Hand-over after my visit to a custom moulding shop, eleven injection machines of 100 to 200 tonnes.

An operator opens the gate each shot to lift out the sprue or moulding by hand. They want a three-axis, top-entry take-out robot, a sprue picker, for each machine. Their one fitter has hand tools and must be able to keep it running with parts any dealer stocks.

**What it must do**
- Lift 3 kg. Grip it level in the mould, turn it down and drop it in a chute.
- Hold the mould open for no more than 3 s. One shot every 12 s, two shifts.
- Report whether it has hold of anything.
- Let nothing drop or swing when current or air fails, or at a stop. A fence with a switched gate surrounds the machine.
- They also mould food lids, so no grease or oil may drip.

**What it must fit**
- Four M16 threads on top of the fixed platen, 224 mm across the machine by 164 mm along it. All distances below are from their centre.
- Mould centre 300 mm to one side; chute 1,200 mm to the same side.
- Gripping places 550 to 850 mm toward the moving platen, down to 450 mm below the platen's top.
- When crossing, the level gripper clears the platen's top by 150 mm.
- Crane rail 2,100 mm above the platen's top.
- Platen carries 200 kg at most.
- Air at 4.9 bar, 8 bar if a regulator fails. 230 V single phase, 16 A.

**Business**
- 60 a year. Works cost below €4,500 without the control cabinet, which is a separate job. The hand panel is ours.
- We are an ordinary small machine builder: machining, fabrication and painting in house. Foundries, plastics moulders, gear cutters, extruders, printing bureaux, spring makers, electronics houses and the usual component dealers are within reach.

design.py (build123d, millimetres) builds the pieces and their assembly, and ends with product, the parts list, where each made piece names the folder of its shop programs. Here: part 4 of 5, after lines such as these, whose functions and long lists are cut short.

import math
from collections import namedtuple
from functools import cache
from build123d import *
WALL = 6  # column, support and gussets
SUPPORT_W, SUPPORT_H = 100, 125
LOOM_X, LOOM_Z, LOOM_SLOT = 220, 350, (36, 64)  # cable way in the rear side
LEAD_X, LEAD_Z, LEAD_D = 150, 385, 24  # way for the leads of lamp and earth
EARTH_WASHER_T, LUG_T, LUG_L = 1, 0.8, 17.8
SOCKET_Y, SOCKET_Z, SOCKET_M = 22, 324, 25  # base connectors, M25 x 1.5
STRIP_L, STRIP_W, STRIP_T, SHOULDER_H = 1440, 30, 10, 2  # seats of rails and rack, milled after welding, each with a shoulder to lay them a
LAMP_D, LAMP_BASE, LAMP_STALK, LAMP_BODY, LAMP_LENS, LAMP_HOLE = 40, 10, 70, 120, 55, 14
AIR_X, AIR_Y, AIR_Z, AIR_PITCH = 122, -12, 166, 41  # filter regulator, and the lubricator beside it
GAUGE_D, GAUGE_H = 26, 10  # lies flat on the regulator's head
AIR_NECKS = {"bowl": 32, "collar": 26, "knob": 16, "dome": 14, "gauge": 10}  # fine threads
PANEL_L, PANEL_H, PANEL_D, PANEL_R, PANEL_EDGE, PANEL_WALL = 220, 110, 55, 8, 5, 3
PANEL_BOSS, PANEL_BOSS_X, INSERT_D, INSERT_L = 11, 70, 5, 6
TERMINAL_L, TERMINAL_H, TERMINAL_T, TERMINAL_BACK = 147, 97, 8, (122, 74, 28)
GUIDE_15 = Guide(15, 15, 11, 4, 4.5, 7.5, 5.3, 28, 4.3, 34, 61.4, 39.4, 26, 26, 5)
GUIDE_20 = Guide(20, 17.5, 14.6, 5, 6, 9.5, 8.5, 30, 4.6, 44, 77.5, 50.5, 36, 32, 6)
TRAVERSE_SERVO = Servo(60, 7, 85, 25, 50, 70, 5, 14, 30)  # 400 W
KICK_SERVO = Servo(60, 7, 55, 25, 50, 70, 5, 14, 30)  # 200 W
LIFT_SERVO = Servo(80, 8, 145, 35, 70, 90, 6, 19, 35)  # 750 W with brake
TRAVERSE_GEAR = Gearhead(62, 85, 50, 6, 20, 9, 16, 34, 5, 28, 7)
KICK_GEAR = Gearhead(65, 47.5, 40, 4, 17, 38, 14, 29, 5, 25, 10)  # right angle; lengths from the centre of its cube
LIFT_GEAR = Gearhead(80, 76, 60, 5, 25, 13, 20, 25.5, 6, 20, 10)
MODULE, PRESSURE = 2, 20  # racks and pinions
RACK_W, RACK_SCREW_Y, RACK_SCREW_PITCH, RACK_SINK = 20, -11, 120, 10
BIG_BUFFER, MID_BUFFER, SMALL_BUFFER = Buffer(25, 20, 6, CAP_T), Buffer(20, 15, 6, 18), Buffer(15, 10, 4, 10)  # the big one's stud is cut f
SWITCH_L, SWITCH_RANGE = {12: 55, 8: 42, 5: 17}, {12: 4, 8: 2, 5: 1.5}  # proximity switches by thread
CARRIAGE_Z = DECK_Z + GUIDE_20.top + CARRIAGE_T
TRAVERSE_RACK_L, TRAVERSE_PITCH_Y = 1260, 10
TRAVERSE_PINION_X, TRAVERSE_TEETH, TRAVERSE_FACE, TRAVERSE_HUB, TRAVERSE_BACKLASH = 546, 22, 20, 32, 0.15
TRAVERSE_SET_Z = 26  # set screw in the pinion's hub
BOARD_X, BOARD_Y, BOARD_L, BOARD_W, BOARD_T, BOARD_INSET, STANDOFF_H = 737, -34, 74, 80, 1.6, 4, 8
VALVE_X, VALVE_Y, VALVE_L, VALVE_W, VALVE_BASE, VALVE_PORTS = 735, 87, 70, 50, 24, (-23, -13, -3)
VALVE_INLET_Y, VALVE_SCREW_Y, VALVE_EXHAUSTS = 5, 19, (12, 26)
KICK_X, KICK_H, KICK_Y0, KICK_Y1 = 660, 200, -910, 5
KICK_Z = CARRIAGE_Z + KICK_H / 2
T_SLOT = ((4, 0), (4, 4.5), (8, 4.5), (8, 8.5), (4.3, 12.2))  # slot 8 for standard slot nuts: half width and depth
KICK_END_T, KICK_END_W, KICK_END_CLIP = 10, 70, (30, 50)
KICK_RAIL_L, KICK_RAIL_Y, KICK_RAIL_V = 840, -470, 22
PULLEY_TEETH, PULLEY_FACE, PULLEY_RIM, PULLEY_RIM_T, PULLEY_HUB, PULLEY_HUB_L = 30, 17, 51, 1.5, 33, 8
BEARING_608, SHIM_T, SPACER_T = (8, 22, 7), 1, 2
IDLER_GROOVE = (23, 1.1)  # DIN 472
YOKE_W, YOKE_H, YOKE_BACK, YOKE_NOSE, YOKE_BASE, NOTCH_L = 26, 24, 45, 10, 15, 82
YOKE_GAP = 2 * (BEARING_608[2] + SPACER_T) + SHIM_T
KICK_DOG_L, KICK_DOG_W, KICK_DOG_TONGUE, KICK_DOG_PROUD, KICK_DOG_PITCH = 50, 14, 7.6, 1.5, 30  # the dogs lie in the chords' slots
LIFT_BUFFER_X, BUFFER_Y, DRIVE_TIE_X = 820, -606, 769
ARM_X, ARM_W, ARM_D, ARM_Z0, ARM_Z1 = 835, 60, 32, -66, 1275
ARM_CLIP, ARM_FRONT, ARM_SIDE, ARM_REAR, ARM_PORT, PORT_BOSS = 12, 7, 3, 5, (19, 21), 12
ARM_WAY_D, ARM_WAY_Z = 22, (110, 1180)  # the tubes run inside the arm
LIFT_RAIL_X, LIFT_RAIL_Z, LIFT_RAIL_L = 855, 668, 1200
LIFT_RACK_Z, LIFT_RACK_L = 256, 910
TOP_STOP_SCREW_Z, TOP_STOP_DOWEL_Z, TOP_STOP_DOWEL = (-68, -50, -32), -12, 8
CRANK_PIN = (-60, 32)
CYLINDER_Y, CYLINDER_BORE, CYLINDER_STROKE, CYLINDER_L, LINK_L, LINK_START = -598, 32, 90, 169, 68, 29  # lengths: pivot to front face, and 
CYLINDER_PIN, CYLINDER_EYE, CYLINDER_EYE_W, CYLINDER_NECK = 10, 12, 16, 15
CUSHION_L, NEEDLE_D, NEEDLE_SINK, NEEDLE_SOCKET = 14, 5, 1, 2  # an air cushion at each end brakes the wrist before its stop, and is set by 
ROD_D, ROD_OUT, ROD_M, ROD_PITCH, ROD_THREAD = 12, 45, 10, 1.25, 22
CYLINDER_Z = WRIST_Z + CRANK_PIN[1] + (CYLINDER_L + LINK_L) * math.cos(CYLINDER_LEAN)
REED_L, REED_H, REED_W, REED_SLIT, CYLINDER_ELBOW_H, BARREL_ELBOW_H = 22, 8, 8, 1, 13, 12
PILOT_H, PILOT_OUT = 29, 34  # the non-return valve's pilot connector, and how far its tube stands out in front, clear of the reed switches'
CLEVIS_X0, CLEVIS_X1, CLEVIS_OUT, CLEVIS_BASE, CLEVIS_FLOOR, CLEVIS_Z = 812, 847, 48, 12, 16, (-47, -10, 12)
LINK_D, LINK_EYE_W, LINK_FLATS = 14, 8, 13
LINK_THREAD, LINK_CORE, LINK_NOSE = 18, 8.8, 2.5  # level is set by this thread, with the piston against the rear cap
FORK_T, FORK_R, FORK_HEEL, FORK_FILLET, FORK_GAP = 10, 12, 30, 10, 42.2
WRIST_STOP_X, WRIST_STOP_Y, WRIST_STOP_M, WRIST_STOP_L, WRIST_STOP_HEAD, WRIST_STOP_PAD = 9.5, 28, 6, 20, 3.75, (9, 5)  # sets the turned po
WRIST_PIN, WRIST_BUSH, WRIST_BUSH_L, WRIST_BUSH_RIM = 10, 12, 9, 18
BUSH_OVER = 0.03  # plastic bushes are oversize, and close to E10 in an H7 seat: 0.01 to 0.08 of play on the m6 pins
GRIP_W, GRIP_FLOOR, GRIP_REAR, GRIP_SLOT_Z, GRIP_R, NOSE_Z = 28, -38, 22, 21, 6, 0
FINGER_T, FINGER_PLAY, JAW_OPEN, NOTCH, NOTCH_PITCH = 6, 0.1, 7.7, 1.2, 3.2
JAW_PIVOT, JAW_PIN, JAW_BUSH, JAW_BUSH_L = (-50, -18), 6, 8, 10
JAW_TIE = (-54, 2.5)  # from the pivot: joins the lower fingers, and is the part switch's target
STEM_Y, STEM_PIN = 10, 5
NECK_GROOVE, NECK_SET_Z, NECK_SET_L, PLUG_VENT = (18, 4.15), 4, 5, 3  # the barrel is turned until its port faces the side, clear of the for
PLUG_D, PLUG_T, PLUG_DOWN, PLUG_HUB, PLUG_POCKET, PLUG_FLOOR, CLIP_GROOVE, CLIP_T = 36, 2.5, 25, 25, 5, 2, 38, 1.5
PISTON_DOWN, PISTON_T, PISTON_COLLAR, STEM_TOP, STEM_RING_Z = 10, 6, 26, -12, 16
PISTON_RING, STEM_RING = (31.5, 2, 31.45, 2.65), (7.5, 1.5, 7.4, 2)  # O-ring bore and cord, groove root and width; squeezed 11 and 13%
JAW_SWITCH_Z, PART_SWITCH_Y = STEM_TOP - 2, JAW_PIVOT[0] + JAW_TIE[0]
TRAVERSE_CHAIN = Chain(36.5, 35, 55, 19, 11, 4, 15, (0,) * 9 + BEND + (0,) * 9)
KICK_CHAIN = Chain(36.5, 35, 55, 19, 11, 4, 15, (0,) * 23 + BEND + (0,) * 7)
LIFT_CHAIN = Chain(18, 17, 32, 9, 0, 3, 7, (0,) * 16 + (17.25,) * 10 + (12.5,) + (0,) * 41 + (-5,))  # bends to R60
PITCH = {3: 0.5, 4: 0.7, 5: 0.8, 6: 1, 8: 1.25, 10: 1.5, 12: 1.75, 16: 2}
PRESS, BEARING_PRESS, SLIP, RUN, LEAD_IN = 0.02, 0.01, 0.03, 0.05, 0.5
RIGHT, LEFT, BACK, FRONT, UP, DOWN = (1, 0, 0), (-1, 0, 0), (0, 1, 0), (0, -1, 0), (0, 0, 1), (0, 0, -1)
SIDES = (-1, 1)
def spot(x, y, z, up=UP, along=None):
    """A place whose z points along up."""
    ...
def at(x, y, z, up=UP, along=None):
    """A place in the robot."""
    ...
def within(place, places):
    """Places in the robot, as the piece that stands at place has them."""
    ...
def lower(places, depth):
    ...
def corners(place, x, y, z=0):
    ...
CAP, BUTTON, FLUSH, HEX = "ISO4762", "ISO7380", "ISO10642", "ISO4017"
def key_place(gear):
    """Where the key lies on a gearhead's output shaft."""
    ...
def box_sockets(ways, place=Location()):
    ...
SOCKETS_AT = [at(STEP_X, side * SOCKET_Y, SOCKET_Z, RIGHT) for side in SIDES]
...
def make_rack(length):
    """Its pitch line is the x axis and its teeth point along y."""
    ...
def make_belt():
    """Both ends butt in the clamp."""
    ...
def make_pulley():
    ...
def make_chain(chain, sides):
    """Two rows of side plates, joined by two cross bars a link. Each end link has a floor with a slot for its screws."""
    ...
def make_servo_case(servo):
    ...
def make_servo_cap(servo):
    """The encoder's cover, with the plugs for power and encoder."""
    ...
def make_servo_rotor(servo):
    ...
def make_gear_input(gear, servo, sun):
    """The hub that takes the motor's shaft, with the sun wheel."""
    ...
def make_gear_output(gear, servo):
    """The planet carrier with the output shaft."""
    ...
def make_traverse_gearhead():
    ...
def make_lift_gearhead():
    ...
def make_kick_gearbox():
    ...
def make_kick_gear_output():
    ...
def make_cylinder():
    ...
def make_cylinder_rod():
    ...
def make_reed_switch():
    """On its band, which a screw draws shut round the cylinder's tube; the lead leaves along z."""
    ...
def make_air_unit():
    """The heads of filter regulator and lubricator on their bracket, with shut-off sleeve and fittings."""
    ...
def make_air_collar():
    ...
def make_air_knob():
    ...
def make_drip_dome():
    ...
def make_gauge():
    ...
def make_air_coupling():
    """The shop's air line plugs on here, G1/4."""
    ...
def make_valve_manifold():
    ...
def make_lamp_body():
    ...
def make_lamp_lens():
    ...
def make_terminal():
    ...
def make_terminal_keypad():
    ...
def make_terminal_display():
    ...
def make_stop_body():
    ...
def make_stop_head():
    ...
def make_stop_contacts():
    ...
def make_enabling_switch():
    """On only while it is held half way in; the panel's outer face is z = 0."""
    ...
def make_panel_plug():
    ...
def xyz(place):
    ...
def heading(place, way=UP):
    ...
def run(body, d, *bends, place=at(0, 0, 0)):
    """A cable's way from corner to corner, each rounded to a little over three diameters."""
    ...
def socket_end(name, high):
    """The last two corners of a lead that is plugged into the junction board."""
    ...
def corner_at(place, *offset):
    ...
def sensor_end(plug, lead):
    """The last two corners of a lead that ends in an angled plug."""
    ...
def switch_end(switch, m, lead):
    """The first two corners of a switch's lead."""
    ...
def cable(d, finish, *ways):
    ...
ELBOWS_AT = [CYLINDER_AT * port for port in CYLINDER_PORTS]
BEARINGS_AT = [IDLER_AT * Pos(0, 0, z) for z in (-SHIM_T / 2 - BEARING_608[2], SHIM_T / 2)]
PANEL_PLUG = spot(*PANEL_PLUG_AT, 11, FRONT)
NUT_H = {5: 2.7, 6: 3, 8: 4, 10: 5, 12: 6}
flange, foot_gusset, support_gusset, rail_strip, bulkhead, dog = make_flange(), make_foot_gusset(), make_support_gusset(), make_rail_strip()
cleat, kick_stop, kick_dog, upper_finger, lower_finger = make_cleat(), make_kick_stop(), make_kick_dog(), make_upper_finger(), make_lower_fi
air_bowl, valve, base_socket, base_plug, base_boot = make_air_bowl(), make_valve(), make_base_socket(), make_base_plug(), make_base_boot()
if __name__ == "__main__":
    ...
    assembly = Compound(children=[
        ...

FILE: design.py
        RIGHT_CAP_AT * make_right_end_cap(),  # Right end cap-1
        *[place * CAP_SCREWS.screw for place in CAP_SCREWS.seats],  # End cap screw
        *[place * make_buffer_stud(BIG_BUFFER) for place in TRAVERSE_BUFFERS_AT],  # Traverse buffer stud
        *[place * make_buffer(BIG_BUFFER) for place in TRAVERSE_BUFFERS_AT],  # Traverse buffer
        *[place * dog for place in DOGS_AT],  # Dog
        *[place * DOG_SCREWS.screw for place in DOG_SCREWS.seats],  # Dog screw
        TRAY_AT * make_traverse_tray(),  # Traverse tray-1
        *[place * TRAY_SCREWS.screw for place in TRAY_SCREWS.seats],  # Traverse tray screw
        TRAVERSE_CHAIN_AT * make_chain(TRAVERSE_CHAIN, (-1, 1)),  # Traverse chain-1
        *[place * ANCHOR_SCREWS.screw for place in ANCHOR_SCREWS.seats],  # Chain anchor screw
        *[place * spot(0, 0, -ANCHOR_SCREWS.grip, DOWN) * make_lock_nut(4, 3.2, 1.8) for place in ANCHOR_SCREWS.seats],  # Chain anchor nut
        *[place * TRAVERSE_CHAIN_SCREWS[1].screw for place in TRAVERSE_CHAIN_SCREWS[1].seats],  # Traverse chain screw
        LAMP_BRACKET_AT * make_lamp_bracket(),  # Lamp bracket-1
        *[place * LAMP_BRACKET_SCREWS.screw for place in LAMP_BRACKET_SCREWS.seats],  # Lamp bracket screw
        LAMP_AT * make_lamp_body(),  # Lamp body-1
        LAMP_AT * make_lamp_lens(),  # Lamp lens-1
        *[place * LAMP_SCREWS.screw for place in LAMP_SCREWS.seats],  # Lamp screw
        *[place * make_ring(5.3, 10, EARTH_WASHER_T) for place in EARTHS_AT],  # Earth washer
        *[place * make_earth_lug() for place in lower(EARTHS_AT, -EARTH_WASHER_T)],  # Earth lug
        *[place * EARTH_SCREWS.screw for place in EARTH_SCREWS.seats],  # Earth screw
        at(LOOM_X, SUPPORT_W / 2, LOOM_Z, BACK, UP) * make_grommet(*LOOM_SLOT, WALL),  # Loom grommet-1
        at(LEAD_X, SUPPORT_W / 2, LEAD_Z, BACK) * make_grommet(LEAD_D, LEAD_D, WALL),  # Lead grommet-1
        *[place * base_socket for place in SOCKETS_AT],  # Base socket
        *[place * base_plug for place in SOCKETS_AT],  # Base plug
        *[place * base_boot for place in SOCKETS_AT],  # Base plug boot
        AIR_AT * make_air_unit(),  # Air unit-1
        *[AIR_AT * Pos(0, y, 0) * air_bowl for y in (0, AIR_PITCH)],  # Air bowl
        AIR_AT * make_air_collar(),  # Regulator collar-1
        AIR_AT * make_air_knob(),  # Regulator knob-1
        AIR_AT * Pos(0, AIR_PITCH, 0) * make_drip_dome(),  # Drip dome-1
        AIR_AT * GAUGE_PORT * make_gauge(),  # Pressure gauge-1
        *[place * AIR_SCREWS.screw for place in AIR_SCREWS.seats],  # Air unit screw
        COUPLING_AT * make_air_coupling(),  # Air coupling-1
        *[place * COUPLING_SCREW.screw for place in COUPLING_SCREW.seats],  # Air coupling screw

        PANEL_AT * make_panel_box(),  # Panel box-1
        *[place * make_insert() for place in INSERTS_AT],  # Panel insert
        PANEL_AT * make_panel_back(),  # Panel back-1
        *[place * PANEL_SCREWS.screw for place in PANEL_SCREWS.seats],  # Panel screw
        TERMINAL_AT * make_terminal(),  # Terminal-1
        TERMINAL_AT * make_terminal_keypad(),  # Terminal keypad-1
        TERMINAL_AT * make_terminal_display(),  # Terminal display-1
        *[place * TERMINAL_SCREWS.screw for place in TERMINAL_SCREWS.seats],  # Terminal screw
        STOP_AT * make_stop_body(),  # Stop button body-1
        STOP_AT * make_stop_head(),  # Stop button head-1
        STOP_AT * Pos(0, 0, -PANEL_WALL - 6) * make_ring(22, 29, 6),  # Stop button nut-1
        STOP_AT * make_stop_contacts(),  # Stop button contacts-1
        PANEL_AT * ENABLE_HOLE * make_enabling_switch(),  # Enabling switch-1
        PANEL_AT * ENABLE_HOLE * spot(0, 0, -PANEL_WALL, DOWN) * make_ring(16, 20, 4),  # Enabling switch nut-1
        PANEL_AT * PANEL_LEAD * make_gland(),  # Panel gland-1
        PANEL_AT * PANEL_LEAD * spot(0, 0, -PANEL_WALL, DOWN) * make_gland_nut(),  # Panel gland nut-1
        PANEL_PLUG * make_panel_plug(),  # Panel plug-1

        *[place * make_block(GUIDE_20) for place in TRAVERSE_BLOCKS_AT],  # Traverse block
        CARRIAGE_AT * make_carriage_plate(),  # Carriage plate-1
        *[place * TRAVERSE_BLOCK_SCREWS.screw for place in TRAVERSE_BLOCK_SCREWS.seats],  # Traverse block screw
        TRAVERSE_GEAR_AT * make_traverse_gearhead(),  # Traverse gearhead-1
        TRAVERSE_GEAR_AT * make_gear_input(TRAVERSE_GEAR, TRAVERSE_SERVO, 15),  # Traverse gear input-1
        TRAVERSE_SHAFT_AT * make_gear_output(TRAVERSE_GEAR, TRAVERSE_SERVO),  # Traverse gear output-1
        TRAVERSE_SHAFT_AT * key_place(TRAVERSE_GEAR) * make_key(TRAVERSE_GEAR),  # Traverse key-1
        TRAVERSE_PINION_AT * make_traverse_pinion(),  # Traverse pinion-1
        TRAVERSE_PINION_AT * spot(TRAVERSE_HUB / 2, 0, TRAVERSE_SET_Z, RIGHT) * make_set_screw(4, 6),  # Pinion set screw-1
        *[place * TRAVERSE_GEAR_SCREWS.screw for place in TRAVERSE_GEAR_SCREWS.seats],  # Traverse gear screw
        TRAVERSE_SERVO_AT * make_servo_case(TRAVERSE_SERVO),  # Traverse motor-1
        TRAVERSE_SERVO_AT * make_servo_cap(TRAVERSE_SERVO),  # Traverse encoder-1
        TRAVERSE_SERVO_AT * make_servo_rotor(TRAVERSE_SERVO),  # Traverse rotor-1
        *[place * TRAVERSE_SERVO_SCREWS.screw for place in TRAVERSE_SERVO_SCREWS.seats],  # Traverse motor screw
        *[place * make_switch(12) for place in TRAVERSE_SWITCHES_AT[:2]],  # Traverse switch
        *[place * make_switch(12) for place in TRAVERSE_SWITCHES_AT[2:]],  # Traverse limit switch
        *[place * make_nut(12, NUT_H[12]) for place in TRAVERSE_NUTS_AT],  # Traverse switch nut
        *[place * cleat for place in CLEATS_AT],  # Cleat
        *[place * CLEAT_FOOT_SCREWS.screw for place in CLEAT_FOOT_SCREWS.seats],  # Cleat foot screw
        *[place * CLEAT_SCREWS.screw for place in CLEAT_SCREWS.seats],  # Cleat screw
        ROOT_AT * make_root_plate(),  # Root plate-1
        *[place * make_dowel(6, 20) for place in lower(ROOT_DOWELS_AT, 11)],  # Root dowel
        *[place * ROOT_SCREWS.screw for place in ROOT_SCREWS.seats],  # Root screw
        KICK_GEAR_AT * make_kick_gearbox(),  # Kick gearbox-1
        KICK_INPUT_AT * make_gear_input(KICK_GEAR, KICK_SERVO, 0),  # Kick gear input-1
        KICK_SHAFT_AT * make_kick_gear_output(),  # Kick gear output-1
        KICK_SHAFT_AT * key_place(KICK_GEAR) * make_key(KICK_GEAR),  # Kick key-1
        PULLEY_AT * make_pulley(),  # Pulley-1
        *[PULLEY_AT * place * make_set_screw(5, 6) for place in (spot(15, 0, PULLEY_HUB_L / 2, RIGHT), spot(0, 13, PULLEY_HUB_L / 2, BACK))],  # Pulley set screw
        *[place * KICK_GEAR_SCREWS.screw for place in KICK_GEAR_SCREWS.seats],  # Kick gear screw
        KICK_SERVO_AT * make_servo_case(KICK_SERVO),  # Kick motor-1
        KICK_SERVO_AT * make_servo_cap(KICK_SERVO),  # Kick encoder-1
        KICK_SERVO_AT * make_servo_rotor(KICK_SERVO),  # Kick rotor-1
        *[place * KICK_SERVO_SCREWS.screw for place in KICK_SERVO_SCREWS.seats],  # Kick motor screw
        KICK_AT * make_kick_beam(),  # Kick beam-1
        *[place * make_slot_nut() for place in SLOT_NUTS_AT],  # Slot nut
        *[place * kick_dog for place in KICK_DOGS_AT],  # Kick dog
        *[place * make_set_screw(4, 12) for place in lower(KICK_DOG_SCREWS_AT, KICK_DOG_PROUD + T_SLOT[-1][1] - 12)],  # Kick dog screw
        *[place * KICK_ROOT_SCREWS.screw for place in KICK_ROOT_SCREWS.seats],  # Kick root screw
        *[place * KICK_PORT_SCREW.screw for place in KICK_PORT_SCREW.seats],  # Kick port screw
        *[place * make_rail(GUIDE_15, KICK_RAIL_L) for place in KICK_RAILS_AT],  # Kick rail
        *[place * KICK_RAIL_SCREWS.screw for place in KICK_RAIL_SCREWS.seats],  # Kick rail screw
        *[place * kick_stop for place in KICK_STOPS_AT],  # Kick stop
        *[place * KICK_STOP_SCREWS.screw for place in KICK_STOP_SCREWS.seats],  # Kick stop screw
        *[place * make_buffer_stud(MID_BUFFER) for place in KICK_BUFFERS_AT],  # Kick buffer stud

        *[place * make_buffer(MID_BUFFER) for place in KICK_BUFFERS_AT],  # Kick buffer
        KICK_END_AT * make_kick_end_plate(),  # Kick end plate-1
        *[place * KICK_END_SCREWS.screw for place in KICK_END_SCREWS.seats],  # Kick end screw
        *[place * KICK_TIP_SCREW.screw for place in KICK_TIP_SCREW.seats],  # Kick tip screw
        *[place * TENSION_SCREW.screw for place in TENSION_SCREW.seats],  # Tension screw
        *[place * make_nut(6, NUT_H[6]) for place in lower(TENSION_SCREW.seats, KICK_END_T + NUT_H[6])],  # Tension nut
        IDLER_AT * make_idler_yoke(),  # Idler yoke-1
        IDLER_AT * make_idler(),  # Idler-1
        IDLER_AT * Pos(0, 0, -SHIM_T / 2) * make_circlip(IDLER_GROOVE[0], SHIM_T, 2.5, 4.2),  # Idler circlip-1
        *[place * make_ring(13, *BEARING_608[1:]) for place in BEARINGS_AT],  # Idler bearing outer ring
        *[place * make_ring(BEARING_608[0], 12.5, BEARING_608[2]) for place in BEARINGS_AT],  # Idler bearing inner ring
        IDLER_AT * Pos(0, 0, -SHIM_T / 2) * make_ring(BEARING_608[0] + 0.1, 12, SHIM_T),  # Idler shim-1
        *[IDLER_AT * Pos(0, 0, z) * make_ring(BEARING_608[0] + 0.1, 12, SPACER_T) for z in (-YOKE_GAP / 2, YOKE_GAP / 2 - SPACER_T)],  # Idler spacer
        IDLER_AT * Pos(0, 0, -YOKE_H / 2) * make_dowel(BEARING_608[0], YOKE_H),  # Idler pin-1
        BELT_AT * make_belt(),  # Belt-1
        SPINE_AT * make_spine(),  # Spine-1
        *[place * SPINE_SCREWS.screw for place in SPINE_SCREWS.seats],  # Spine screw
        KICK_TRAY_AT * make_kick_tray(),  # Kick tray-1
        *[place * KICK_TRAY_SCREWS.screw for place in KICK_TRAY_SCREWS.seats],  # Kick tray screw
        KICK_CHAIN_AT * make_chain(KICK_CHAIN, (-1, -1)),  # Kick chain-1
        *[place * screws.screw for screws in KICK_CHAIN_SCREWS for place in screws.seats],  # Kick chain screw
        TOW_AT * make_tow_bracket(),  # Tow bracket-1
        *[place * TOW_SCREWS.screw for place in TOW_SCREWS.seats],  # Tow bracket screw
        *[place * make_standoff() for place in STANDOFFS_AT],  # Standoff
        BOARD_AT * make_junction_board(),  # Junction board-1
        *[place * BOARD_SCREWS.screw for place in BOARD_SCREWS.seats],  # Board screw
        VALVES_AT * make_valve_manifold(),  # Valve manifold-1
        *[VALVES_AT * Pos(x, 0, VALVE_BASE) * valve for x in (-16, 0, 16)],  # Valve
        *[place * VALVE_SCREWS.screw for place in VALVE_SCREWS.seats],  # Valve screw
        HOOD_AT * make_hood(),  # Hood-1
        *[place * HOOD_SCREWS.screw for place in HOOD_SCREWS.seats + HOOD_LUG_SCREW.seats],  # Hood screw

        *[place * make_block(GUIDE_15) for place in KICK_BLOCKS_AT],  # Kick block
        SADDLE_AT * make_saddle(),  # Saddle-1
        *[place * KICK_BLOCK_SCREWS.screw for place in KICK_BLOCK_SCREWS.seats],  # Kick block screw
        STRIKER_AT * make_striker(),  # Striker-1
        *[place * STRIKER_SCREWS.screw for place in STRIKER_SCREWS.seats],  # Striker screw
        CLAMP_AT * make_belt_pad(),  # Belt pad-1
        CLAMP_AT * make_belt_clamp(),  # Belt clamp-1
        *[place * CLAMP_SCREWS.screw for place in CLAMP_SCREWS.seats],  # Belt clamp screw
        *[place * JOINT_SCREWS.screw for place in JOINT_SCREWS.seats],  # Belt joint screw
        *[place * make_switch(12) for place in KICK_SWITCHES_AT],  # Kick switch
        *[place * make_nut(12, NUT_H[12]) for place in KICK_NUTS_AT],  # Kick switch nut
        SADDLE_BOX_AT * make_sensor_box(6),  # Saddle sensor box-1
        *[place * screws.screw for screws in (SADDLE_BOX_SCREWS, ARM_BOX_SCREWS) for place in screws.seats],  # Sensor box screw
        *[place * make_sensor_plug() for place in SADDLE_PLUGS_AT + ARM_PLUGS_AT],  # Sensor plug
        DRIVE_AT * make_drive_plate(),  # Drive plate-1
        *[place * make_dowel(6, 20) for place in lower(DRIVE_DOWELS_AT, 11)],  # Drive dowel
        *[place * DRIVE_SCREWS.screw for place in DRIVE_SCREWS.seats],  # Drive plate screw
        LIFT_GEAR_AT * make_lift_gearhead(),  # Lift gearhead-1
        LIFT_GEAR_AT * make_gear_input(LIFT_GEAR, LIFT_SERVO, 15),  # Lift gear input-1
        LIFT_SHAFT_AT * make_gear_output(LIFT_GEAR, LIFT_SERVO),  # Lift gear output-1
        LIFT_SHAFT_AT * key_place(LIFT_GEAR) * make_key(LIFT_GEAR),  # Lift key-1
        *[place * LIFT_GEAR_SCREWS.screw for place in LIFT_GEAR_SCREWS.seats],  # Lift gear screw
        LIFT_PINION_AT * make_lift_pinion(),  # Lift pinion-1
        END_WASHER_AT * make_end_washer(),  # End washer-1
        *[place * SHAFT_SCREW.screw for place in SHAFT_SCREW.seats],  # Shaft screw
        LIFT_SERVO_AT * make_servo_case(LIFT_SERVO),  # Lift motor-1
        LIFT_SERVO_AT * make_servo_cap(LIFT_SERVO),  # Lift encoder-1
        LIFT_SERVO_AT * make_servo_rotor(LIFT_SERVO),  # Lift rotor-1
        *[place * LIFT_SERVO_SCREWS.screw for place in LIFT_SERVO_SCREWS.seats],  # Lift motor screw
        *[place * make_block(GUIDE_15) for place in LIFT_BLOCKS_AT],  # Lift block
        *[place * LIFT_BLOCK_SCREWS.screw for place in LIFT_BLOCK_SCREWS.seats],  # Lift block screw
        LIFT_SWITCHES_AT[0] * make_switch(8),  # Arm-up switch-1
        *[place * make_switch(8) for place in LIFT_SWITCHES_AT[1:]],  # Lift limit switch
        LIFT_NUTS_AT[0] * make_nut(8, NUT_H[8]),  # Arm-up switch nut-1
        *[place * make_nut(8, NUT_H[8]) for place in LIFT_NUTS_AT[1:]],  # Lift limit switch nut
        LIFT_BUFFER_AT * make_buffer_stud(SMALL_BUFFER),  # Lift buffer stud-1
        LIFT_BUFFER_AT * make_buffer(SMALL_BUFFER),  # Lift buffer-1
        COVER_AT * make_lift_cover(),  # Lift cover-1
        *[place * COVER_SCREWS.screw for place in COVER_SCREWS.seats],  # Lift cover screw
        POST_AT * make_chain_post(),  # Chain post-1
        *[place * POST_SCREWS.screw for place in POST_SCREWS.seats],  # Chain post screw
        *[place * make_tie_mount() for place in TIES_AT],  # Tie mount
        *[place * POST_TIE_SCREWS.screw for place in POST_TIE_SCREWS.seats + DRIVE_TIE_SCREW.seats],  # Tie mount screw
        CHAIN_FOOT_AT * make_chain_foot(),  # Chain foot-1
        *[place * CHAIN_FOOT_SCREWS.screw for place in CHAIN_FOOT_SCREWS.seats],  # Chain foot screw
        LIFT_CHAIN_AT * make_chain(LIFT_CHAIN, (-1, 1)),  # Lift chain-1
        *[place * screws.screw for screws in LIFT_CHAIN_SCREWS for place in screws.seats],  # Lift chain screw

        ARM_AT * make_arm(),  # Arm-1
        *[place * make_grommet(ARM_WAY_D, ARM_WAY_D, ARM_REAR) for place in ARM_WAYS_AT],  # Arm grommet
        LIFT_RAIL_AT * make_rail(GUIDE_15, LIFT_RAIL_L),  # Lift rail-1
        *[place * LIFT_RAIL_SCREWS.screw for place in LIFT_RAIL_SCREWS.seats],  # Lift rail screw
        LIFT_RACK_AT * make_rack(LIFT_RACK_L),  # Lift rack-1
        *[place * LIFT_RACK_SCREWS.screw for place in LIFT_RACK_SCREWS.seats],  # Lift rack screw
        FLAG_AT * make_arm_flag(),  # Arm flag-1
        *[place * FLAG_SCREWS.screw for place in FLAG_SCREWS.seats],  # Arm flag screw
        TOP_STOP_AT * make_top_stop(),  # Top stop-1
        *[place * TOP_STOP_SCREWS.screw for place in TOP_STOP_SCREWS.seats],  # Top stop screw
        TOP_STOP_DOWEL_AT * Pos(0, 0, -ARM_FRONT) * make_dowel(TOP_STOP_DOWEL, 20),  # Top stop dowel-1
        ARM_BUFFER_AT * make_buffer_stud(BIG_BUFFER),  # Arm buffer stud-1
        ARM_BUFFER_AT * make_buffer(BIG_BUFFER),  # Arm buffer-1
        ARM_BOX_AT * make_sensor_box(4),  # Arm sensor box-1
        MAST_AT * make_mast(),  # Mast-1
        BAND_AT * make_guide_band(),  # Guide band-1
        *[place * MAST_SCREWS.screw for place in MAST_SCREWS.seats],  # Mast screw
        CLEVIS_AT * make_clevis(),  # Clevis-1
        *[place * CLEVIS_SCREWS.screw for place in CLEVIS_SCREWS.seats],  # Clevis screw
        at(CLEVIS_X0, CYLINDER_Y, CYLINDER_Z, RIGHT) * make_dowel(CYLINDER_PIN, CLEVIS_X1 - CLEVIS_X0),  # Clevis pin-1
        CYLINDER_AT * make_cylinder(),  # Wrist cylinder-1
        ELBOWS_AT[0] * make_elbow(9.73, 5, 13, CYLINDER_ELBOW_H, PILOT_H),  # Non-return valve-1
        ELBOWS_AT[1] * make_elbow(9.73, 5, 13, CYLINDER_ELBOW_H, CYLINDER_ELBOW_H),  # Cylinder tee-1
        *[place * make_reed_switch() for place in REEDS_AT],  # Wrist switch
        *[place * REED_SCREWS.screw for place in REED_SCREWS.seats],  # Wrist switch screw
        CYLINDER_AT * make_cylinder_rod(),  # Wrist cylinder rod-1
        CYLINDER_AT * Pos(0, 0, LINK_START - NUT_H[ROD_M]) * make_nut(ROD_M, NUT_H[ROD_M]),  # Rod nut-1
        LINK_AT * make_wrist_link(),  # Wrist link-1
        LINK_AT * spot(-LINK_EYE_W / 2, 0, 0, RIGHT) * make_ring(JAW_PIN + RUN, JAW_BUSH + BUSH_OVER, LINK_EYE_W),  # Link bush-1
        WRIST_AT * make_wrist_fork(),  # Wrist fork-1
        *[place * FORK_SCREWS.screw for place in FORK_SCREWS.seats],  # Wrist fork screw
        *[WRIST_AT * spot(side * FORK_GAP / 2, 0, 0, (-side, 0, 0)) * make_flanged_bush() for side in SIDES],  # Wrist bush
        WRIST_STOP_AT * make_screw(HEX, WRIST_STOP_M, WRIST_STOP_L),  # Wrist stop-1
        WRIST_STOP_AT * make_stop_pad(),  # Wrist stop pad-1
        WRIST_NUT_AT * make_nut(WRIST_STOP_M, NUT_H[WRIST_STOP_M]),  # Wrist stop nut-1

        WRIST_AT * make_gripper_body(),  # Gripper body-1
        WRIST_AT * spot(-ARM_W / 2, 0, 0, RIGHT) * make_dowel(WRIST_PIN, ARM_W),  # Wrist pin-1
        WRIST_AT * spot(-GRIP_W / 2, *CRANK_PIN, RIGHT) * make_dowel(JAW_PIN, GRIP_W),  # Crank pin-1
        *[WRIST_AT * Pos(side * (GRIP_W + FINGER_T) / 2, 0, 0) * upper_finger for side in SIDES],  # Upper finger
        *[place * FINGER_SCREWS.screw for place in FINGER_SCREWS.seats],  # Finger screw
        *[WRIST_AT * spot(side * GRIP_W / 2, *JAW_PIVOT, (-side, 0, 0)) * make_ring(JAW_PIN + RUN, JAW_BUSH + BUSH_OVER, JAW_BUSH_L) for side in SIDES],  # Jaw bush
        *[JAW_AT * Pos(side * ((GRIP_W + FINGER_T) / 2 + FINGER_PLAY), 0, 0) * lower_finger for side in SIDES],  # Lower finger
        JAW_AT * spot(-GRIP_W / 2 - FINGER_T, 0, 0, RIGHT) * make_dowel(JAW_PIN, GRIP_W + 2 * FINGER_T),  # Jaw pin-1
        JAW_AT * spot(-GRIP_W / 2 - FINGER_T, *JAW_TIE, RIGHT) * make_dowel(JAW_PIN, GRIP_W + 2 * FINGER_T),  # Jaw tie-1
        BARREL_AT * make_barrel(),  # Barrel-1
        BARREL_AT * spot(NECK_GROOVE[0] / 2 + NECK_SET_L, 0, NECK_SET_Z, RIGHT) * make_set_screw(4, NECK_SET_L),  # Barrel set screw-1
        BARREL_ELBOW_AT * make_elbow(5, 4, 8, BARREL_ELBOW_H),  # Barrel elbow-1
        PISTON_AT * make_piston(),  # Piston-1
        PISTON_AT * Pos(0, 0, -PISTON_T / 2) * make_o_ring(*PISTON_RING),  # Piston seal-1
        PISTON_AT * Pos(0, 0, STEM_RING_Z) * make_o_ring(*STEM_RING),  # Stem seal-1
        WRIST_AT * spot(-GRIP_W / 2 - FINGER_T, STEM_Y, JAW_PIVOT[1], RIGHT) * make_dowel(STEM_PIN, GRIP_W + 2 * FINGER_T),  # Stem pin-1
        BARREL_AT * Pos(0, 0, -PLUG_DOWN - PLUG_POCKET) * make_return_spring(),  # Return spring-1
        BARREL_AT * Pos(0, 0, -PLUG_DOWN) * make_barrel_plug(),  # Barrel plug-1
        BARREL_AT * Pos(0, 0, -PLUG_DOWN - PLUG_T - CLIP_T) * make_circlip(CLIP_GROOVE, CLIP_T, 3.5, 5.4),  # Barrel circlip-1
        PART_SWITCH_AT * make_switch(5),  # Part switch-1
        WRIST_AT * Pos(0, PART_SWITCH_Y, NOSE_Z) * make_nut(5, NUT_H[5]),  # Part switch nut-1
        JAW_SWITCH_AT * make_switch(5),  # Jaw switch-1
        WRIST_AT * spot(0, GRIP_REAR, JAW_SWITCH_Z, BACK) * make_nut(5, NUT_H[5]),  # Jaw switch nut-1
    ])

    GREEN, WHITE, DARK, YELLOW = "#2f8f72 paint", "#f1f1ee paint", "#474d56 paint", "#f7cf14 paint"
    STEEL, S355, SHEET, ALUMINIUM, PROFILE = "mild steel S235", "structural steel S355", "steel DC01", "aluminium 6061-T6", "aluminium 6063-T6"
    SCREW_SETS = {
        "Platen screw": [PLATEN_SCREWS], "Flange bolt": [FLANGE_BOLTS], "Beam screw": [BEAM_SCREWS], "Traverse rail screw": [TRAVERSE_RAIL_SCREWS], "Traverse rack screw": [TRAVERSE_RACK_SCREWS],
        "End cap screw": [CAP_SCREWS], "Dog screw": [DOG_SCREWS], "Traverse tray screw": [TRAY_SCREWS], "Traverse chain screw": TRAVERSE_CHAIN_SCREWS[1:], "Lamp bracket screw": [LAMP_BRACKET_SCREWS],
        "Lamp screw": [LAMP_SCREWS], "Panel screw": [PANEL_SCREWS], "Terminal screw": [TERMINAL_SCREWS], "Air unit screw": [AIR_SCREWS], "Air coupling screw": [COUPLING_SCREW],
        "Traverse block screw": [TRAVERSE_BLOCK_SCREWS], "Traverse gear screw": [TRAVERSE_GEAR_SCREWS], "Traverse motor screw": [TRAVERSE_SERVO_SCREWS], "Cleat foot screw": [CLEAT_FOOT_SCREWS],
        "Cleat screw": [CLEAT_SCREWS], "Root screw": [ROOT_SCREWS], "Kick gear screw": [KICK_GEAR_SCREWS], "Kick motor screw": [KICK_SERVO_SCREWS], "Kick root screw": [KICK_ROOT_SCREWS],
        "Kick port screw": [KICK_PORT_SCREW], "Kick rail screw": [KICK_RAIL_SCREWS], "Kick stop screw": [KICK_STOP_SCREWS], "Kick end screw": [KICK_END_SCREWS], "Kick tip screw": [KICK_TIP_SCREW],
        "Tension screw": [TENSION_SCREW], "Spine screw": [SPINE_SCREWS], "Kick tray screw": [KICK_TRAY_SCREWS], "Kick chain screw": KICK_CHAIN_SCREWS, "Tow bracket screw": [TOW_SCREWS],
        "Board screw": [BOARD_SCREWS], "Valve screw": [VALVE_SCREWS], "Hood screw": [HOOD_SCREWS, HOOD_LUG_SCREW], "Kick block screw": [KICK_BLOCK_SCREWS], "Striker screw": [STRIKER_SCREWS],
        "Belt clamp screw": [CLAMP_SCREWS], "Drive plate screw": [DRIVE_SCREWS], "Lift gear screw": [LIFT_GEAR_SCREWS], "Shaft screw": [SHAFT_SCREW],
        "Lift motor screw": [LIFT_SERVO_SCREWS], "Lift block screw": [LIFT_BLOCK_SCREWS], "Lift cover screw": [COVER_SCREWS], "Chain post screw": [POST_SCREWS], "Chain foot screw": [CHAIN_FOOT_SCREWS],
        "Lift chain screw": LIFT_CHAIN_SCREWS, "Lift rail screw": [LIFT_RAIL_SCREWS], "Lift rack screw": [LIFT_RACK_SCREWS], "Top stop screw": [TOP_STOP_SCREWS], "Mast screw": [MAST_SCREWS],
        "Clevis screw": [CLEVIS_SCREWS], "Wrist fork screw": [FORK_SCREWS], "Finger screw": [FINGER_SCREWS], "Chain anchor screw": [ANCHOR_SCREWS], "Earth screw": [EARTH_SCREWS], "Belt joint screw": [JOINT_SCREWS],
        "Arm flag screw": [FLAG_SCREWS], "Hatch screw": [HATCH_SCREWS], "Wrist switch screw": [REED_SCREWS], "Sensor box screw": [SADDLE_BOX_SCREWS, ARM_BOX_SCREWS], "Tie mount screw": [POST_TIE_SCREWS, DRIVE_TIE_SCREW]}
    pieces, counts = {}, {}

    def made(name, material, finish, count=1, **more):
        pieces[name], counts[name] = {"folder": name.lower().replace(" ", "_"), "material": material, "finish": finish, **more}, count

    def bought(name, what, count=1, **more):
        pieces[name], counts[name] = {"bought": what, **more}, count

    def unit(what, *parts):
        """A bought unit; each part is its name, count, material, finish, grams and threads."""
        for name, count, material, finish, grams, *threads in parts:
            bought(name, what, count, material=material, finish=finish, grams=grams, **({"threads": threads} if threads else {}))

    def thread(male, d, place, length, pitch=None):
        return {"male": male, "d": d, "pitch": pitch or PITCH[d], "from": xyz(place), "to": xyz(place * Pos(0, 0, -length))}

    def neck(male, name, place, length):
        return thread(male, AIR_NECKS[name], place, length, 1)

    def tapped(screws, place, length):
        return [thread(False, screws.m, mouth, length) for mouth in lower(within(place, screws.seats), screws.grip)]

    def every(*names):
        """All copies of these pieces; a copy's own name stands for itself."""
        return [copy for name in names for copy in ([f"{name}-{k + 1}" for k in range(counts[name])] if name in counts else [name])]

    def put(way, travel, *names):
        return {"put": every(*names), "from": list(way), "travel": travel}

    def each(places, travel, *names, way=UP):
        """One step for each way in which these copies come."""
        steps = {}
        for k, place in enumerate(places):
            steps.setdefault(tuple(heading(place, way)), []).extend(f"{name}-{k + 1}" for name in names)
        return [put(along, travel, *copies) for along, copies in steps.items()]

    def screw_in(*names):
        return [step for name in names for sets in [SCREW_SETS[name]] for step in each([s for screws in sets for s in screws.seats], sets[0].length + sets[0].sink + 2, name)]

    def group(name, first, *steps):
        return {"group": name, "steps": [{"put": every(*first)}, *steps]}

    def fitted(name, way, travel, first, *steps):
        """A group is built aside and then put in."""
        return [group(name, first, *steps), put(way, travel, "@" + name)]

    # Screws and set screws on the moving links go in with medium thread locker.
    for name, sets in SCREW_SETS.items():
        bright = sets[0].kind != FLUSH and name not in ("Lift motor screw", "Drive plate screw", "Top stop screw", "Traverse rack screw", "Lift rack screw")
        bought(name, f"{sets[0].kind} M{sets[0].m}x{sets[0].length}", sum(len(screws.seats) for screws in sets), finish="zinc steel" if bright else "blackened steel")
    pieces["Platen screw"]["hosted"] = True

    for name, count in (("Foot", 1), ("Column", 1), ("Foot gusset", 4), ("Flange", 2), ("Front side", 1), ("Rear side", 1), ("Support end", 1), ("Belly", 1), ("Support top", 1), ("Support gusset", 4), ("Hatch", 1)):
        made(name, STEEL, GREEN, count)
    for name, count in (("Beam", 1), ("Rail strip", 2), ("Rack strip", 1), ("Bulkhead", 2)):
        made(name, STEEL, WHITE, count)
    for name in ("Left end cap", "Right end cap", "Spine", "Tow bracket"):
        made(name, STEEL, DARK)
    for name in ("Traverse tray", "Kick tray", "Mast", "Guide band", "Panel back"):
        made(name, SHEET, DARK)
    for name in ("Chain post", "Chain foot"):
        made(name, S355, DARK)
    for name, count in (("Dog", len(DOGS_AT)), ("Kick dog", 2), ("Striker", 1), ("End washer", 1)):
        made(name, STEEL, "zinc steel", count)
    for name in ("Root plate", "Idler yoke", "Idler", "Saddle", "Belt pad", "Belt clamp", "Drive plate", "Wrist fork", "Gripper body", "Barrel", "Barrel plug"):
        made(name, ALUMINIUM, "aluminium")
    for name, count in (("Carriage plate", 1), ("Kick end plate", 1), ("Kick stop", 2), ("Clevis", 1)):
        made(name, ALUMINIUM, DARK, count)
    made("Arm flag", STEEL, "blackened steel")
    made("Top stop", S355, "blackened steel")
    made("Lamp bracket", S355, "zinc steel")
    made("Cleat", PROFILE, "aluminium", 2)
    made("Kick beam", PROFILE, "aluminium")
    made("Arm", PROFILE, DARK)
    made("Hood", "PA12", YELLOW)
    made("Panel box", "PA12", DARK)
    made("Lift cover", SHEET, YELLOW)
    made("Junction board", "FR4", "green plastic")
    made("Traverse pinion", "steel C45", "blackened steel")
    made("Lift pinion", "steel C45", "blackened steel")
    made("Wrist link", "stainless steel 303", "stainless steel", threads=[thread(False, ROD_M, spot(0, 0, LINK_START - LINK_L, DOWN), LINK_THREAD, ROD_PITCH)])
    made("Piston", "stainless steel 303", "stainless steel")
    made("Upper finger", S355, "nickel", 2)
    made("Lower finger", S355, "nickel", 2)
    made("Return spring", "spring steel", "spring steel")

    bought("Flange washer", "ISO7089 M12", 8)
    bought("Flange nut", "ISO7040 M12", 4)
    bought("Chain anchor nut", "ISO10511 M4", 2)
    bought("Earth washer", "ISO7089 M5", 2)
    bought("Tension nut", "ISO4035 M6")
    bought("Rod nut", f"ISO4035 M{ROD_M}x{ROD_PITCH}")
    bought("Wrist stop nut", f"ISO4035 M{WRIST_STOP_M}")
    bought("Traverse switch nut", "ISO4035 M12x1", 4)
    bought("Kick switch nut", "ISO4035 M12x1", 2)
    bought("Arm-up switch nut", "ISO4035 M8x1")
    bought("Lift limit switch nut", "ISO4035 M8x1", 2)
    bought("Part switch nut", "ISO4035 M5x0.5")
    bought("Jaw switch nut", "ISO4035 M5x0.5")
    bought("Panel insert", f"INSERT M{PANEL_SCREWS.m}x{INSERT_L}", 4)
    bought("Pinion set screw", "ISO4026 M4x6")
    bought("Barrel set screw", f"ISO4026 M4x{NECK_SET_L}")
    bought("Pulley set screw", "ISO4026 M5x6", 2)
    bought("Kick dog screw", "ISO4026 M4x12", 4)
    for name, size, count in (("Root dowel", "6x20", 2), ("Drive dowel", "6x20", 2), ("Idler pin", "8x24", 1), ("Top stop dowel", "8x20", 1)):
        bought(name, "ISO2338 " + size, count)
    for name, d, length, grams in (("Clevis pin", 10, 35, 21.5), ("Wrist pin", 10, 60, 36.9), ("Crank pin", 6, 28, 6.2), ("Jaw pin", 6, 40, 8.8), ("Jaw tie", 6, 40, 8.8), ("Stem pin", 5, 40, 6.1)):
        unit(f"hardened dowel pin {d} m6 x {length}, steel, ISO 8734", (name, 1, "hardened steel", "ground steel", grams))
    bought("Idler bearing outer ring", "BEARING 608", 2)
    bought("Idler bearing inner ring", "BEARING 608", 2)
    bought("Piston seal", "ORING 31.5x2", material="rubber NBR")
    bought("Stem seal", "ORING 7.5x1.5", material="rubber NBR")
    unit("shim ring 8 x 12 x 1", ("Idler shim", 1, "steel", "bright steel", 0.5))
    unit("shim ring 8 x 12 x 2", ("Idler spacer", 2, "steel", "bright steel", 1))
    unit("internal circlip DIN472 22 x 1", ("Idler circlip", 1, "spring steel", "blackened steel", 1))
    bought("Barrel circlip", "internal circlip DIN472 36 x 1.5", material="spring steel", finish="blackened steel", grams=3.6, flexible=True)
    unit("flanged plain bush 10 x 12 x 9, dry-running plastic, for an H7 seat", ("Wrist bush", 2, "PA6-GF30", "grey plastic", 0.65))
    unit("plain bush 6 x 8 x 10, dry-running plastic, for an H7 seat", ("Jaw bush", 2, "PA6-GF30", "grey plastic", 0.32))
    unit("plain bush 6 x 8 x 8, dry-running plastic, for an H7 seat", ("Link bush", 1, "PA6-GF30", "grey plastic", 0.26))
    unit(f"stop screw M{WRIST_STOP_M} x {WRIST_STOP_L} with polyurethane pad", ("Wrist stop", 1, "steel", "zinc steel", 6.5, thread(True, WRIST_STOP_M, spot(0, 0, 0), WRIST_STOP_L)),
         ("Wrist stop pad", 1, "TPU", "black rubber", 0.4))
    unit("nylon cable tie mount for an M4 screw", ("Tie mount", len(TIES_AT), "PA6", "white plastic", 0.7))
    unit("T-slot nut for profile, slot 8, M6, steel", ("Slot nut", len(SLOT_NUTS_AT), "mild steel", "zinc steel", 13.8, thread(False, 6, spot(0, 0, 1.2), 7.6)))
    unit("brass board spacer M3, 8 high, with a 6 mm stud", ("Standoff", 4, "brass", "brass", 1.8, thread(True, 3, spot(0, 0, 0), 6), thread(False, 3, spot(0, 0, STANDOFF_H), 6)))
    for axis, gear, grams in (("Traverse", TRAVERSE_GEAR, 5.3), ("Kick", KICK_GEAR, 4.7), ("Lift", LIFT_GEAR, 5.3)):
        unit(f"parallel key DIN6885 A {gear.key} x {gear.key} x {gear.key_l}, steel C45", (axis + " key", 1, "steel C45", "bright steel", grams))
    for axis, size, count, stud, rubber in (("Traverse", BIG_BUFFER, 2, 10, 9), ("Kick", MID_BUFFER, 2, 8, 4), ("Arm", BIG_BUFFER, 1, 10, 9), ("Lift", SMALL_BUFFER, 1, 3, 1.5)):
        unit(f"rubber buffer with stud {size.d} x {size.high}, M{size.m} x {size.stud}", (axis + " buffer stud", count, "zinc steel", "zinc steel", stud, thread(True, size.m, spot(0, 0, 0), size.stud)),
             (axis + " buffer", count, "rubber", "black rubber", rubber))
    for axis, guide, length, rails, blocks, per_mm, grams in (("Traverse", GUIDE_20, STRIP_L, 2, 4, 2.21, 300), ("Kick", GUIDE_15, KICK_RAIL_L, 2, 4, 1.45, 180), ("Lift", GUIDE_15, LIFT_RAIL_L, 1, 2, 1.45, 180)):
        unit(f"profile rail and carriage {guide.size}, standard, {length} long", (axis + " rail", rails, "bearing steel", "ground steel", round(per_mm * length)),
             (axis + " block", blocks, "bearing steel", "ground steel", grams, *[thread(False, guide.m, hole, guide.deep) for hole in corners(Location(), guide.bx / 2, guide.by / 2, guide.top)]))
    for axis, length in (("Traverse", TRAVERSE_RACK_L), ("Lift", LIFT_RACK_L)):
        unit(f"spur rack module {MODULE}, {RACK_W} x {RACK_W} x {length}, C45, drilled", (axis + " rack", 1, "steel C45", "blackened steel", round(2.73 * length)))
    unit("AC servo motor 400 W, 230 V, 1.27 N m, 3000 rpm, 60 mm frame, with encoder",
         ("Traverse motor", 1, "aluminium", "#2b2e33 paint", 950), ("Traverse encoder", 1, "PA6", "black plastic", 100), ("Traverse rotor", 1, "steel", "bright steel", 450))
    unit("AC servo motor 200 W, 230 V, 0.64 N m, 3000 rpm, 60 mm frame, with encoder",
         ("Kick motor", 1, "aluminium", "aluminium", 600), ("Kick encoder", 1, "PA6", "black plastic", 100), ("Kick rotor", 1, "steel", "bright steel", 280))
    unit("AC servo motor 750 W, 230 V, 2.39 N m, 3000 rpm, 80 mm frame, with encoder and 24 V spring brake 2.5 N m",
         ("Lift motor", 1, "aluminium", "aluminium", 2400), ("Lift encoder", 1, "PA6", "#5d6568 plastic", 200), ("Lift rotor", 1, "steel", "bright steel", 1150))
    unit("planetary gearbox 7:1, size 60, square flange", ("Traverse gearhead", 1, "aluminium", "#2b2e33 paint", 750, *tapped(TRAVERSE_SERVO_SCREWS, TRAVERSE_GEAR_AT, 12)),
         ("Traverse gear input", 1, "steel", "bright steel", 110), ("Traverse gear output", 1, "steel", "bright steel", 420))
    unit("right-angle planetary gearbox 10:1, size 65, with through holes", ("Kick gearbox", 1, "aluminium", "aluminium", 950, *tapped(KICK_SERVO_SCREWS, KICK_GEAR_AT, 12)),
         ("Kick gear input", 1, "steel", "bright steel", 110), ("Kick gear output", 1, "steel", "bright steel", 150))
    unit("planetary gearbox 10:1, size 80, round flange", ("Lift gearhead", 1, "aluminium", "aluminium", 1200, *tapped(LIFT_SERVO_SCREWS, LIFT_GEAR_AT, 12), *tapped(LIFT_GEAR_SCREWS, LIFT_GEAR_AT, 14)),
         ("Lift gear input", 1, "steel", "bright steel", 250), ("Lift gear output", 1, "steel", "bright steel", 600, thread(False, 6, spot(0, 0, -LIFT_GEAR.collar_l - LIFT_GEAR.shaft_l, DOWN), 16)))
    unit("timing pulley HTD 5M, 30 teeth, 15 mm belt, bore 14, keyway", ("Pulley", 1, "aluminium 6061", "aluminium", 94,
         thread(False, 5, spot(PULLEY_HUB / 2, 0, PULLEY_HUB_L / 2, RIGHT), 7.2), thread(False, 5, spot(0, PULLEY_HUB / 2, PULLEY_HUB_L / 2, BACK), 9.5)))
    bought("Belt", "timing belt HTD 5M, 15 wide, steel cord, 1980 long", material="rubber", finish="black rubber", grams=115, flexible=True)
    for axis, chain, grams in (("Traverse", TRAVERSE_CHAIN, 230), ("Kick", KICK_CHAIN, 330), ("Lift", LIFT_CHAIN, 160)):
        bought(axis + " chain", f"cable chain {chain.high} x {chain.wide}, pitch {chain.pitch}, {len(chain.turns) + 1} links with end links", material="PA6-GF30", finish="#30353f plastic", grams=grams, flexible=True)
    # A switch that permits a move has a make contact, one that stops it a break contact: so a broken lead stops the robot.
    for name, m, pitch, count, grams, kind, contact in (
            ("Traverse switch", 12, 1, 2, 25, "flush", "make"), ("Traverse limit switch", 12, 1, 2, 25, "flush", "break"), ("Kick switch", 12, 1, 2, 25, "blind to aluminium", "break"),
            ("Arm-up switch", 8, 1, 1, 10, "flush", "make"), ("Lift limit switch", 8, 1, 2, 10, "flush", "break"), ("Part switch", 5, 0.5, 1, 2, "flush", "break"), ("Jaw switch", 5, 0.5, 1, 2, "flush", "break")):
        unit(f"inductive proximity switch M{m}, {kind}, range {SWITCH_RANGE[m]} mm, PNP {contact}, 24 V, with lead", (name, count, "brass", "nickel", grams, thread(True, m, spot(0, 0, 0, DOWN), 0.9 * SWITCH_L[m], pitch)))
    for name, ways, grams in (("Saddle", 6, 80), ("Arm", 4, 60)):
        unit(f"passive sensor box, {ways} sockets M8, 24 V 2 A, with trunk cable", (name + " sensor box", 1, "PA6", "black plastic", grams, *[thread(False, 8, socket, 7, 1) for socket in box_sockets(ways)]))
    unit("angled sensor plug M8, 3 poles, keyed", ("Sensor plug", len(SADDLE_PLUGS_AT + ARM_PLUGS_AT), "PA6", "black plastic", 4, thread(True, 8, spot(0, 0, 0), 6, 1)))
    unit(f"round air cylinder {CYLINDER_BORE} x {CYLINDER_STROKE}, adjustable air cushions of {CUSHION_L} mm at both ends, 482 N at 6 bar, with two reed switches 24 V on bands",
         ("Wrist cylinder", 1, "aluminium", "#3a3f45 paint", 280, *[thread(False, 9.73, port, 8, 0.907) for port in CYLINDER_PORTS]),
         ("Wrist cylinder rod", 1, "stainless steel", "chrome", 180, thread(True, ROD_M, spot(0, 0, ROD_OUT), ROD_THREAD, ROD_PITCH)),
         ("Wrist switch", 2, "PA6", "black plastic", 6, thread(False, REED_SCREWS.m, REED_CLAMP * Pos(0, 0, -REED_SCREWS.grip), REED_W - REED_SCREWS.grip)))
    unit("pilot-operated non-return valve G1/8, push-in for 4 mm line and pilot tubes, swivelling, 10 bar", ("Non-return valve", 1, "brass", "nickel", 25, thread(True, 9.73, spot(0, 0, 0), 5, 0.907)))
    unit("push-in tee G1/8, 4 mm tube, swivelling, 10 bar", ("Cylinder tee", 1, "brass", "black plastic", 14, thread(True, 9.73, spot(0, 0, 0), 5, 0.907)))
    unit("push-in elbow M5, 4 mm tube, swivelling, 10 bar", ("Barrel elbow", 1, "brass", "nickel", 6, thread(True, 5, spot(0, 0, 0), 4)))
    unit("air service unit G1/4: shut-off sleeve, 5 um filter regulator and lubricator, 10 bar",
         ("Air unit", 1, "aluminium", "#3a3f45 paint", 330, neck(False, "bowl", spot(0, 0, -16, DOWN), 8), neck(False, "bowl", spot(0, AIR_PITCH, -16, DOWN), 8),
          neck(False, "collar", spot(0, 0, 16), 8), neck(False, "dome", spot(0, AIR_PITCH, 16), 8), neck(False, "gauge", GAUGE_PORT, 9)),
         ("Air bowl", 2, "PC", "#d9dade plastic", 50, neck(True, "bowl", spot(0, 0, -16, DOWN), 6)),
         ("Regulator collar", 1, "acetal", "white plastic", 18, neck(True, "collar", spot(0, 0, 16), 6), neck(False, "knob", spot(0, 0, 31), 12)),
         ("Regulator knob", 1, "acetal", "#3f6fc4 plastic", 25, neck(True, "knob", spot(0, 0, 31), 10)), ("Drip dome", 1, "PC", "#d9dade plastic", 8, neck(True, "dome", spot(0, 0, 16), 6)))
    unit(f"pressure gauge {GAUGE_D} mm, 0 to 10 bar, back entry", ("Pressure gauge", 1, "brass", "#3a3f45 paint", 20, neck(True, "gauge", spot(0, 0, 0), 7)))
    for name, hole, wall, count, grams in (("Loom", "{} x {}".format(*LOOM_SLOT), WALL, 1, 6), ("Lead", LEAD_D, WALL, 1, 2.5), ("Arm", ARM_WAY_D, ARM_REAR, 2, 2)):
        unit(f"rubber cable grommet for a hole of {hole} in a wall of {wall}", (name + " grommet", count, "rubber", "black rubber", grams))
    unit("nylon cable gland M16 x 1.5 with lock nut, for 4.5 to 10 mm", ("Panel gland", 1, "PA6", "grey plastic", 6.4, thread(True, 16, spot(0, 0, 0), 7, 1.5)),
         ("Panel gland nut", 1, "PA6", "grey plastic", 1.3, thread(False, 16, spot(0, 0, 5), 5, 1.5)))
    unit("insulated earth lug, ring for M5, 2.5 mm2", ("Earth lug", 2, "copper", "tin", 0.9))
    unit("air coupling plug G1/4 on a wall block, 10 mm hose", ("Air coupling", 1, "aluminium", "#3a3f45 paint", 40))
    unit("valve island 24 V 1 W: 5/3 solenoid valve with shut centre and exhaust throttles, latching 3/2 solenoid valve behind a non-return valve, and pressure switch", ("Valve manifold", 1, "aluminium", "aluminium", 220), ("Valve", 3, "PA6", "black plastic", 55))
    # Their shells are screwed in empty; the crimped contacts are clicked in from behind, through the hatch.
    unit("circular connector M25, socket with plug, 250 V 16 A", ("Base socket", 2, "zinc", "black plastic", 70, thread(True, SOCKET_M, spot(0, 0, 0), 10, 1.5)), ("Base plug", 2, "zinc", "nickel", 45),
         ("Base plug boot", 2, "PA6", "black plastic", 14))
    unit("signal tower 40 mm, LED, red, 24 V 2 W", ("Lamp body", 1, "ABS", "white plastic", 110, *tapped(LAMP_SCREWS, LAMP_AT, LAMP_BASE)), ("Lamp lens", 1, "PC", "red plastic", 22))
    unit("text terminal 147 x 97, 128 x 64 display, 12 keys, RS-485, 24 V 3.5 W", ("Terminal", 1, "ABS", "#e6ddd0 plastic", 250, *tapped(TERMINAL_SCREWS, TERMINAL_AT, TERMINAL_T - 1)),
         ("Terminal keypad", 1, "PET", "#3b3b3b plastic", 4), ("Terminal display", 1, "glass", "#8fe060 plastic", 4))
    unit("red mushroom emergency stop switch for a 22.3 hole, latching, two break contacts, 24 V 2 A", ("Stop button body", 1, "PA6", "yellow plastic", 14, thread(True, 22, spot(0, 0, 0), 13, 1.5)),
         ("Stop button head", 1, "PA6", "red plastic", 20), ("Stop button nut", 1, "PA6", "grey plastic", 2, thread(False, 22, spot(0, 0, 6), 6, 1.5)), ("Stop button contacts", 1, "PA6", "grey plastic", 28))
    unit("three-position enabling switch for a 16 hole, two contacts, 24 V 1 A", ("Enabling switch", 1, "PA6", "yellow plastic", 9, thread(True, 16, spot(0, 0, 0), 10, 1)),
         ("Enabling switch nut", 1, "PA6", "grey plastic", 0.6, thread(False, 16, spot(0, 0, 4), 4, 1)))
    unit("circular cable plug, 12 poles, keyed, 24 V 5 A", ("Panel plug", 1, "zinc", "nickel", 40))

    def welds(base, *names):
        return [[copy, base, "weld"] for copy in every(*names)]

    def pressed(base, *names):
        return [[copy, base, "press"] for copy in every(*names)]

    def hinge(name, on, place, way=UP, **more):
        return {"name": name, "type": "hinge", "on": on, "moves": more.pop("moves", name), "at": xyz(place), "axis": heading(place, way), **more}

    def slide(name, on, moves, place, way, stroke):
        return {"name": name, "type": "slide", "on": on, "moves": moves, "at": xyz(place), "axis": heading(place, way), "range": stroke}

    def motor_steps(axis, place):
        return [put(heading(place), 45, axis + " motor", axis + " encoder", axis + " rotor"), *screw_in(axis + " motor screw")]

    def rail_steps(axis, way, blocks, aside):
        """The blocks are slid aside for the screws that lie under them."""
        screws = dict(zip(every(axis + " rail screw"), SCREW_SETS[axis + " rail screw"][0].seats))
        under = [name for name, place in screws.items() if any((place.position - block.position).length < 50 for block in blocks)]
        return [put(way, 40, axis + " rail", axis + " block"), put(way, 30, *[name for name in screws if name not in under]),
                {**put(way, 30, *under), "aside": {block: aside for block in every(axis + " block")}}]

    def key_step(axis, shaft):
        return put(heading(shaft, RIGHT), 12, axis + " key")

    def buffer_steps(axis, places):
        return each(places, 22, axis + " buffer stud", axis + " buffer")

    def laid(name):
        return {"put": every(name), "in_place": "wound"}  # a chain is laid in its loop, and the belt is threaded through the beam

    def sprung_in(name):
        return {"put": every(name), "in_place": "opened"}  # an internal circlip is squeezed with pliers

    def earth_end(place):
        """The last two corners of an earth wire."""
        return [corner_at(place, x, 0, EARTH_WASHER_T + 2) for x in (LUG_L + 35, LUG_L)]

    def traverse_lead(k, lead, *bends):
        """From a switch in the carriage plate to its socket on the junction board."""
        return cable(4, GREY, run("carriage", 4, *switch_end(TRAVERSE_SWITCHES_AT[k], 12, lead), *bends, *socket_end(f"J{k + 2}", bends[-1][2])))

    def lift_lead(k, lead, *bends):
        """From a switch in the drive plate, under the plate, to the saddle's sensor box."""
        x, z, end = DRIVE_TIE_X + 4 * (k - 1), KICK_Z - KICK_H / 2 - 10, sensor_end(SADDLE_PLUGS_AT[k], 12 + 5 * k)
        return cable(3, WHITE_LEAD, run("saddle", 3, *switch_end(LIFT_SWITCHES_AT[k], 8, lead), *bends, (x, -640, z), (x, -570, z), (end[0][0], end[0][1], z + 10 + 12 * k), *end))

    saddle_plugs, arm_plugs = every("Sensor plug")[:len(SADDLE_PLUGS_AT)], every("Sensor plug")[len(SADDLE_PLUGS_AT):]
    inlet_y, inlet_z = VALVE_Y + VALVE_INLET_Y, CARRIAGE_Z + VALVE_BASE / 2
    BLACK, CLEAR_TUBE, GREY, WHITE_LEAD, GREEN_YELLOW = "black rubber", "#dfe6ea plastic", "grey plastic", "white plastic", "#8fb520 plastic"
    product = {
        "name": "Three-axis sprue picker robot",
        "yearly": 60,
        "part_of": "injection moulding machine",
        "stands": False,
        "mounted": every("Foot", "Platen screw"),
        "beside": every("Panel box", "Panel plug"),
        "pieces": pieces,
        "bodies": {
            "frame": every("Foot"),
            "carriage": every("Traverse block", "Carriage plate", "Traverse block screw", "Traverse gearhead", "Traverse gear screw", "Traverse motor", "Traverse encoder", "Traverse motor screw",
                              "Traverse switch", "Traverse limit switch", "Traverse switch nut", "Cleat", "Cleat foot screw", "Cleat screw", "Root plate", "Root dowel", "Root screw", "Kick gearbox", "Kick gear screw", "Kick motor",
                              "Kick encoder", "Kick motor screw", "Kick beam", "Slot nut", "Kick dog", "Kick dog screw", "Kick root screw", "Kick port screw", "Kick rail", "Kick rail screw", "Kick stop", "Kick stop screw",
                              "Kick buffer stud", "Kick buffer", "Kick end plate", "Kick end screw", "Kick tip screw", "Tension screw", "Tension nut", "Idler yoke", "Idler bearing inner ring", "Idler shim", "Idler spacer",
                              "Idler pin", "Belt", "Spine", "Spine screw", "Kick tray", "Kick tray screw", "Kick chain", "Kick chain screw-1", "Kick chain screw-2", "Tow bracket", "Tow bracket screw",
                              "Traverse chain screw", "Standoff", "Junction board", "Board screw", "Valve manifold", "Valve", "Valve screw", "Hood", "Hood screw"),
            "traverse pinion": every("Traverse gear output", "Traverse key", "Traverse pinion", "Pinion set screw"),
            "traverse rotor": every("Traverse rotor", "Traverse gear input"),
            "pulley": every("Kick gear output", "Kick key", "Pulley", "Pulley set screw"),
            "kick rotor": every("Kick rotor", "Kick gear input"),
            "idler": every("Idler", "Idler circlip", "Idler bearing outer ring"),
            "saddle": every("Kick block", "Saddle", "Kick block screw", "Striker", "Striker screw", "Belt pad", "Belt clamp", "Belt clamp screw", "Belt joint screw", "Kick switch", "Kick switch nut", "Drive plate", "Drive dowel",
                            "Drive plate screw", "Lift gearhead", "Lift gear screw", "Lift motor", "Lift encoder", "Lift motor screw", "Lift block", "Lift block screw", "Arm-up switch", "Arm-up switch nut",
                            "Lift cover", "Lift cover screw", "Chain post", "Chain post screw", "Kick chain screw-3", "Kick chain screw-4", "Chain foot", "Chain foot screw", "Lift chain",
                            "Lift chain screw-3", "Lift chain screw-4", "Lift limit switch", "Lift limit switch nut", "Lift buffer stud", "Lift buffer", "Tie mount", "Tie mount screw",
                            "Saddle sensor box", *every("Sensor box screw")[:2], *saddle_plugs),
            "lift pinion": every("Lift gear output", "Lift key", "Lift pinion", "End washer", "Shaft screw"),
            "lift rotor": every("Lift rotor", "Lift gear input"),
            "arm": every("Arm", "Arm grommet", "Lift rail", "Lift rail screw", "Lift rack", "Lift rack screw", "Arm flag", "Arm flag screw", "Top stop", "Top stop screw", "Arm buffer stud", "Arm buffer", "Mast", "Guide band", "Mast screw",
                         "Lift chain screw-1", "Lift chain screw-2", "Clevis", "Clevis screw", "Clevis pin", "Wrist fork", "Wrist fork screw", "Wrist bush", "Wrist stop", "Wrist stop pad", "Wrist stop nut",
                         "Top stop dowel", "Arm sensor box", *every("Sensor box screw")[2:], *arm_plugs),
            "cylinder": every("Wrist cylinder", "Non-return valve", "Cylinder tee", "Wrist switch", "Wrist switch screw"),
            "rod": every("Wrist cylinder rod", "Rod nut", "Wrist link", "Link bush"),
            "gripper": every("Gripper body", "Wrist pin", "Crank pin", "Upper finger", "Finger screw", "Jaw bush", "Barrel", "Barrel set screw", "Barrel elbow", "Return spring", "Barrel plug", "Barrel circlip",
                             "Part switch", "Part switch nut", "Jaw switch", "Jaw switch nut"),
            "jaw": every("Lower finger", "Jaw pin", "Jaw tie"),
            "piston": every("Piston", "Piston seal", "Stem seal", "Stem pin")},
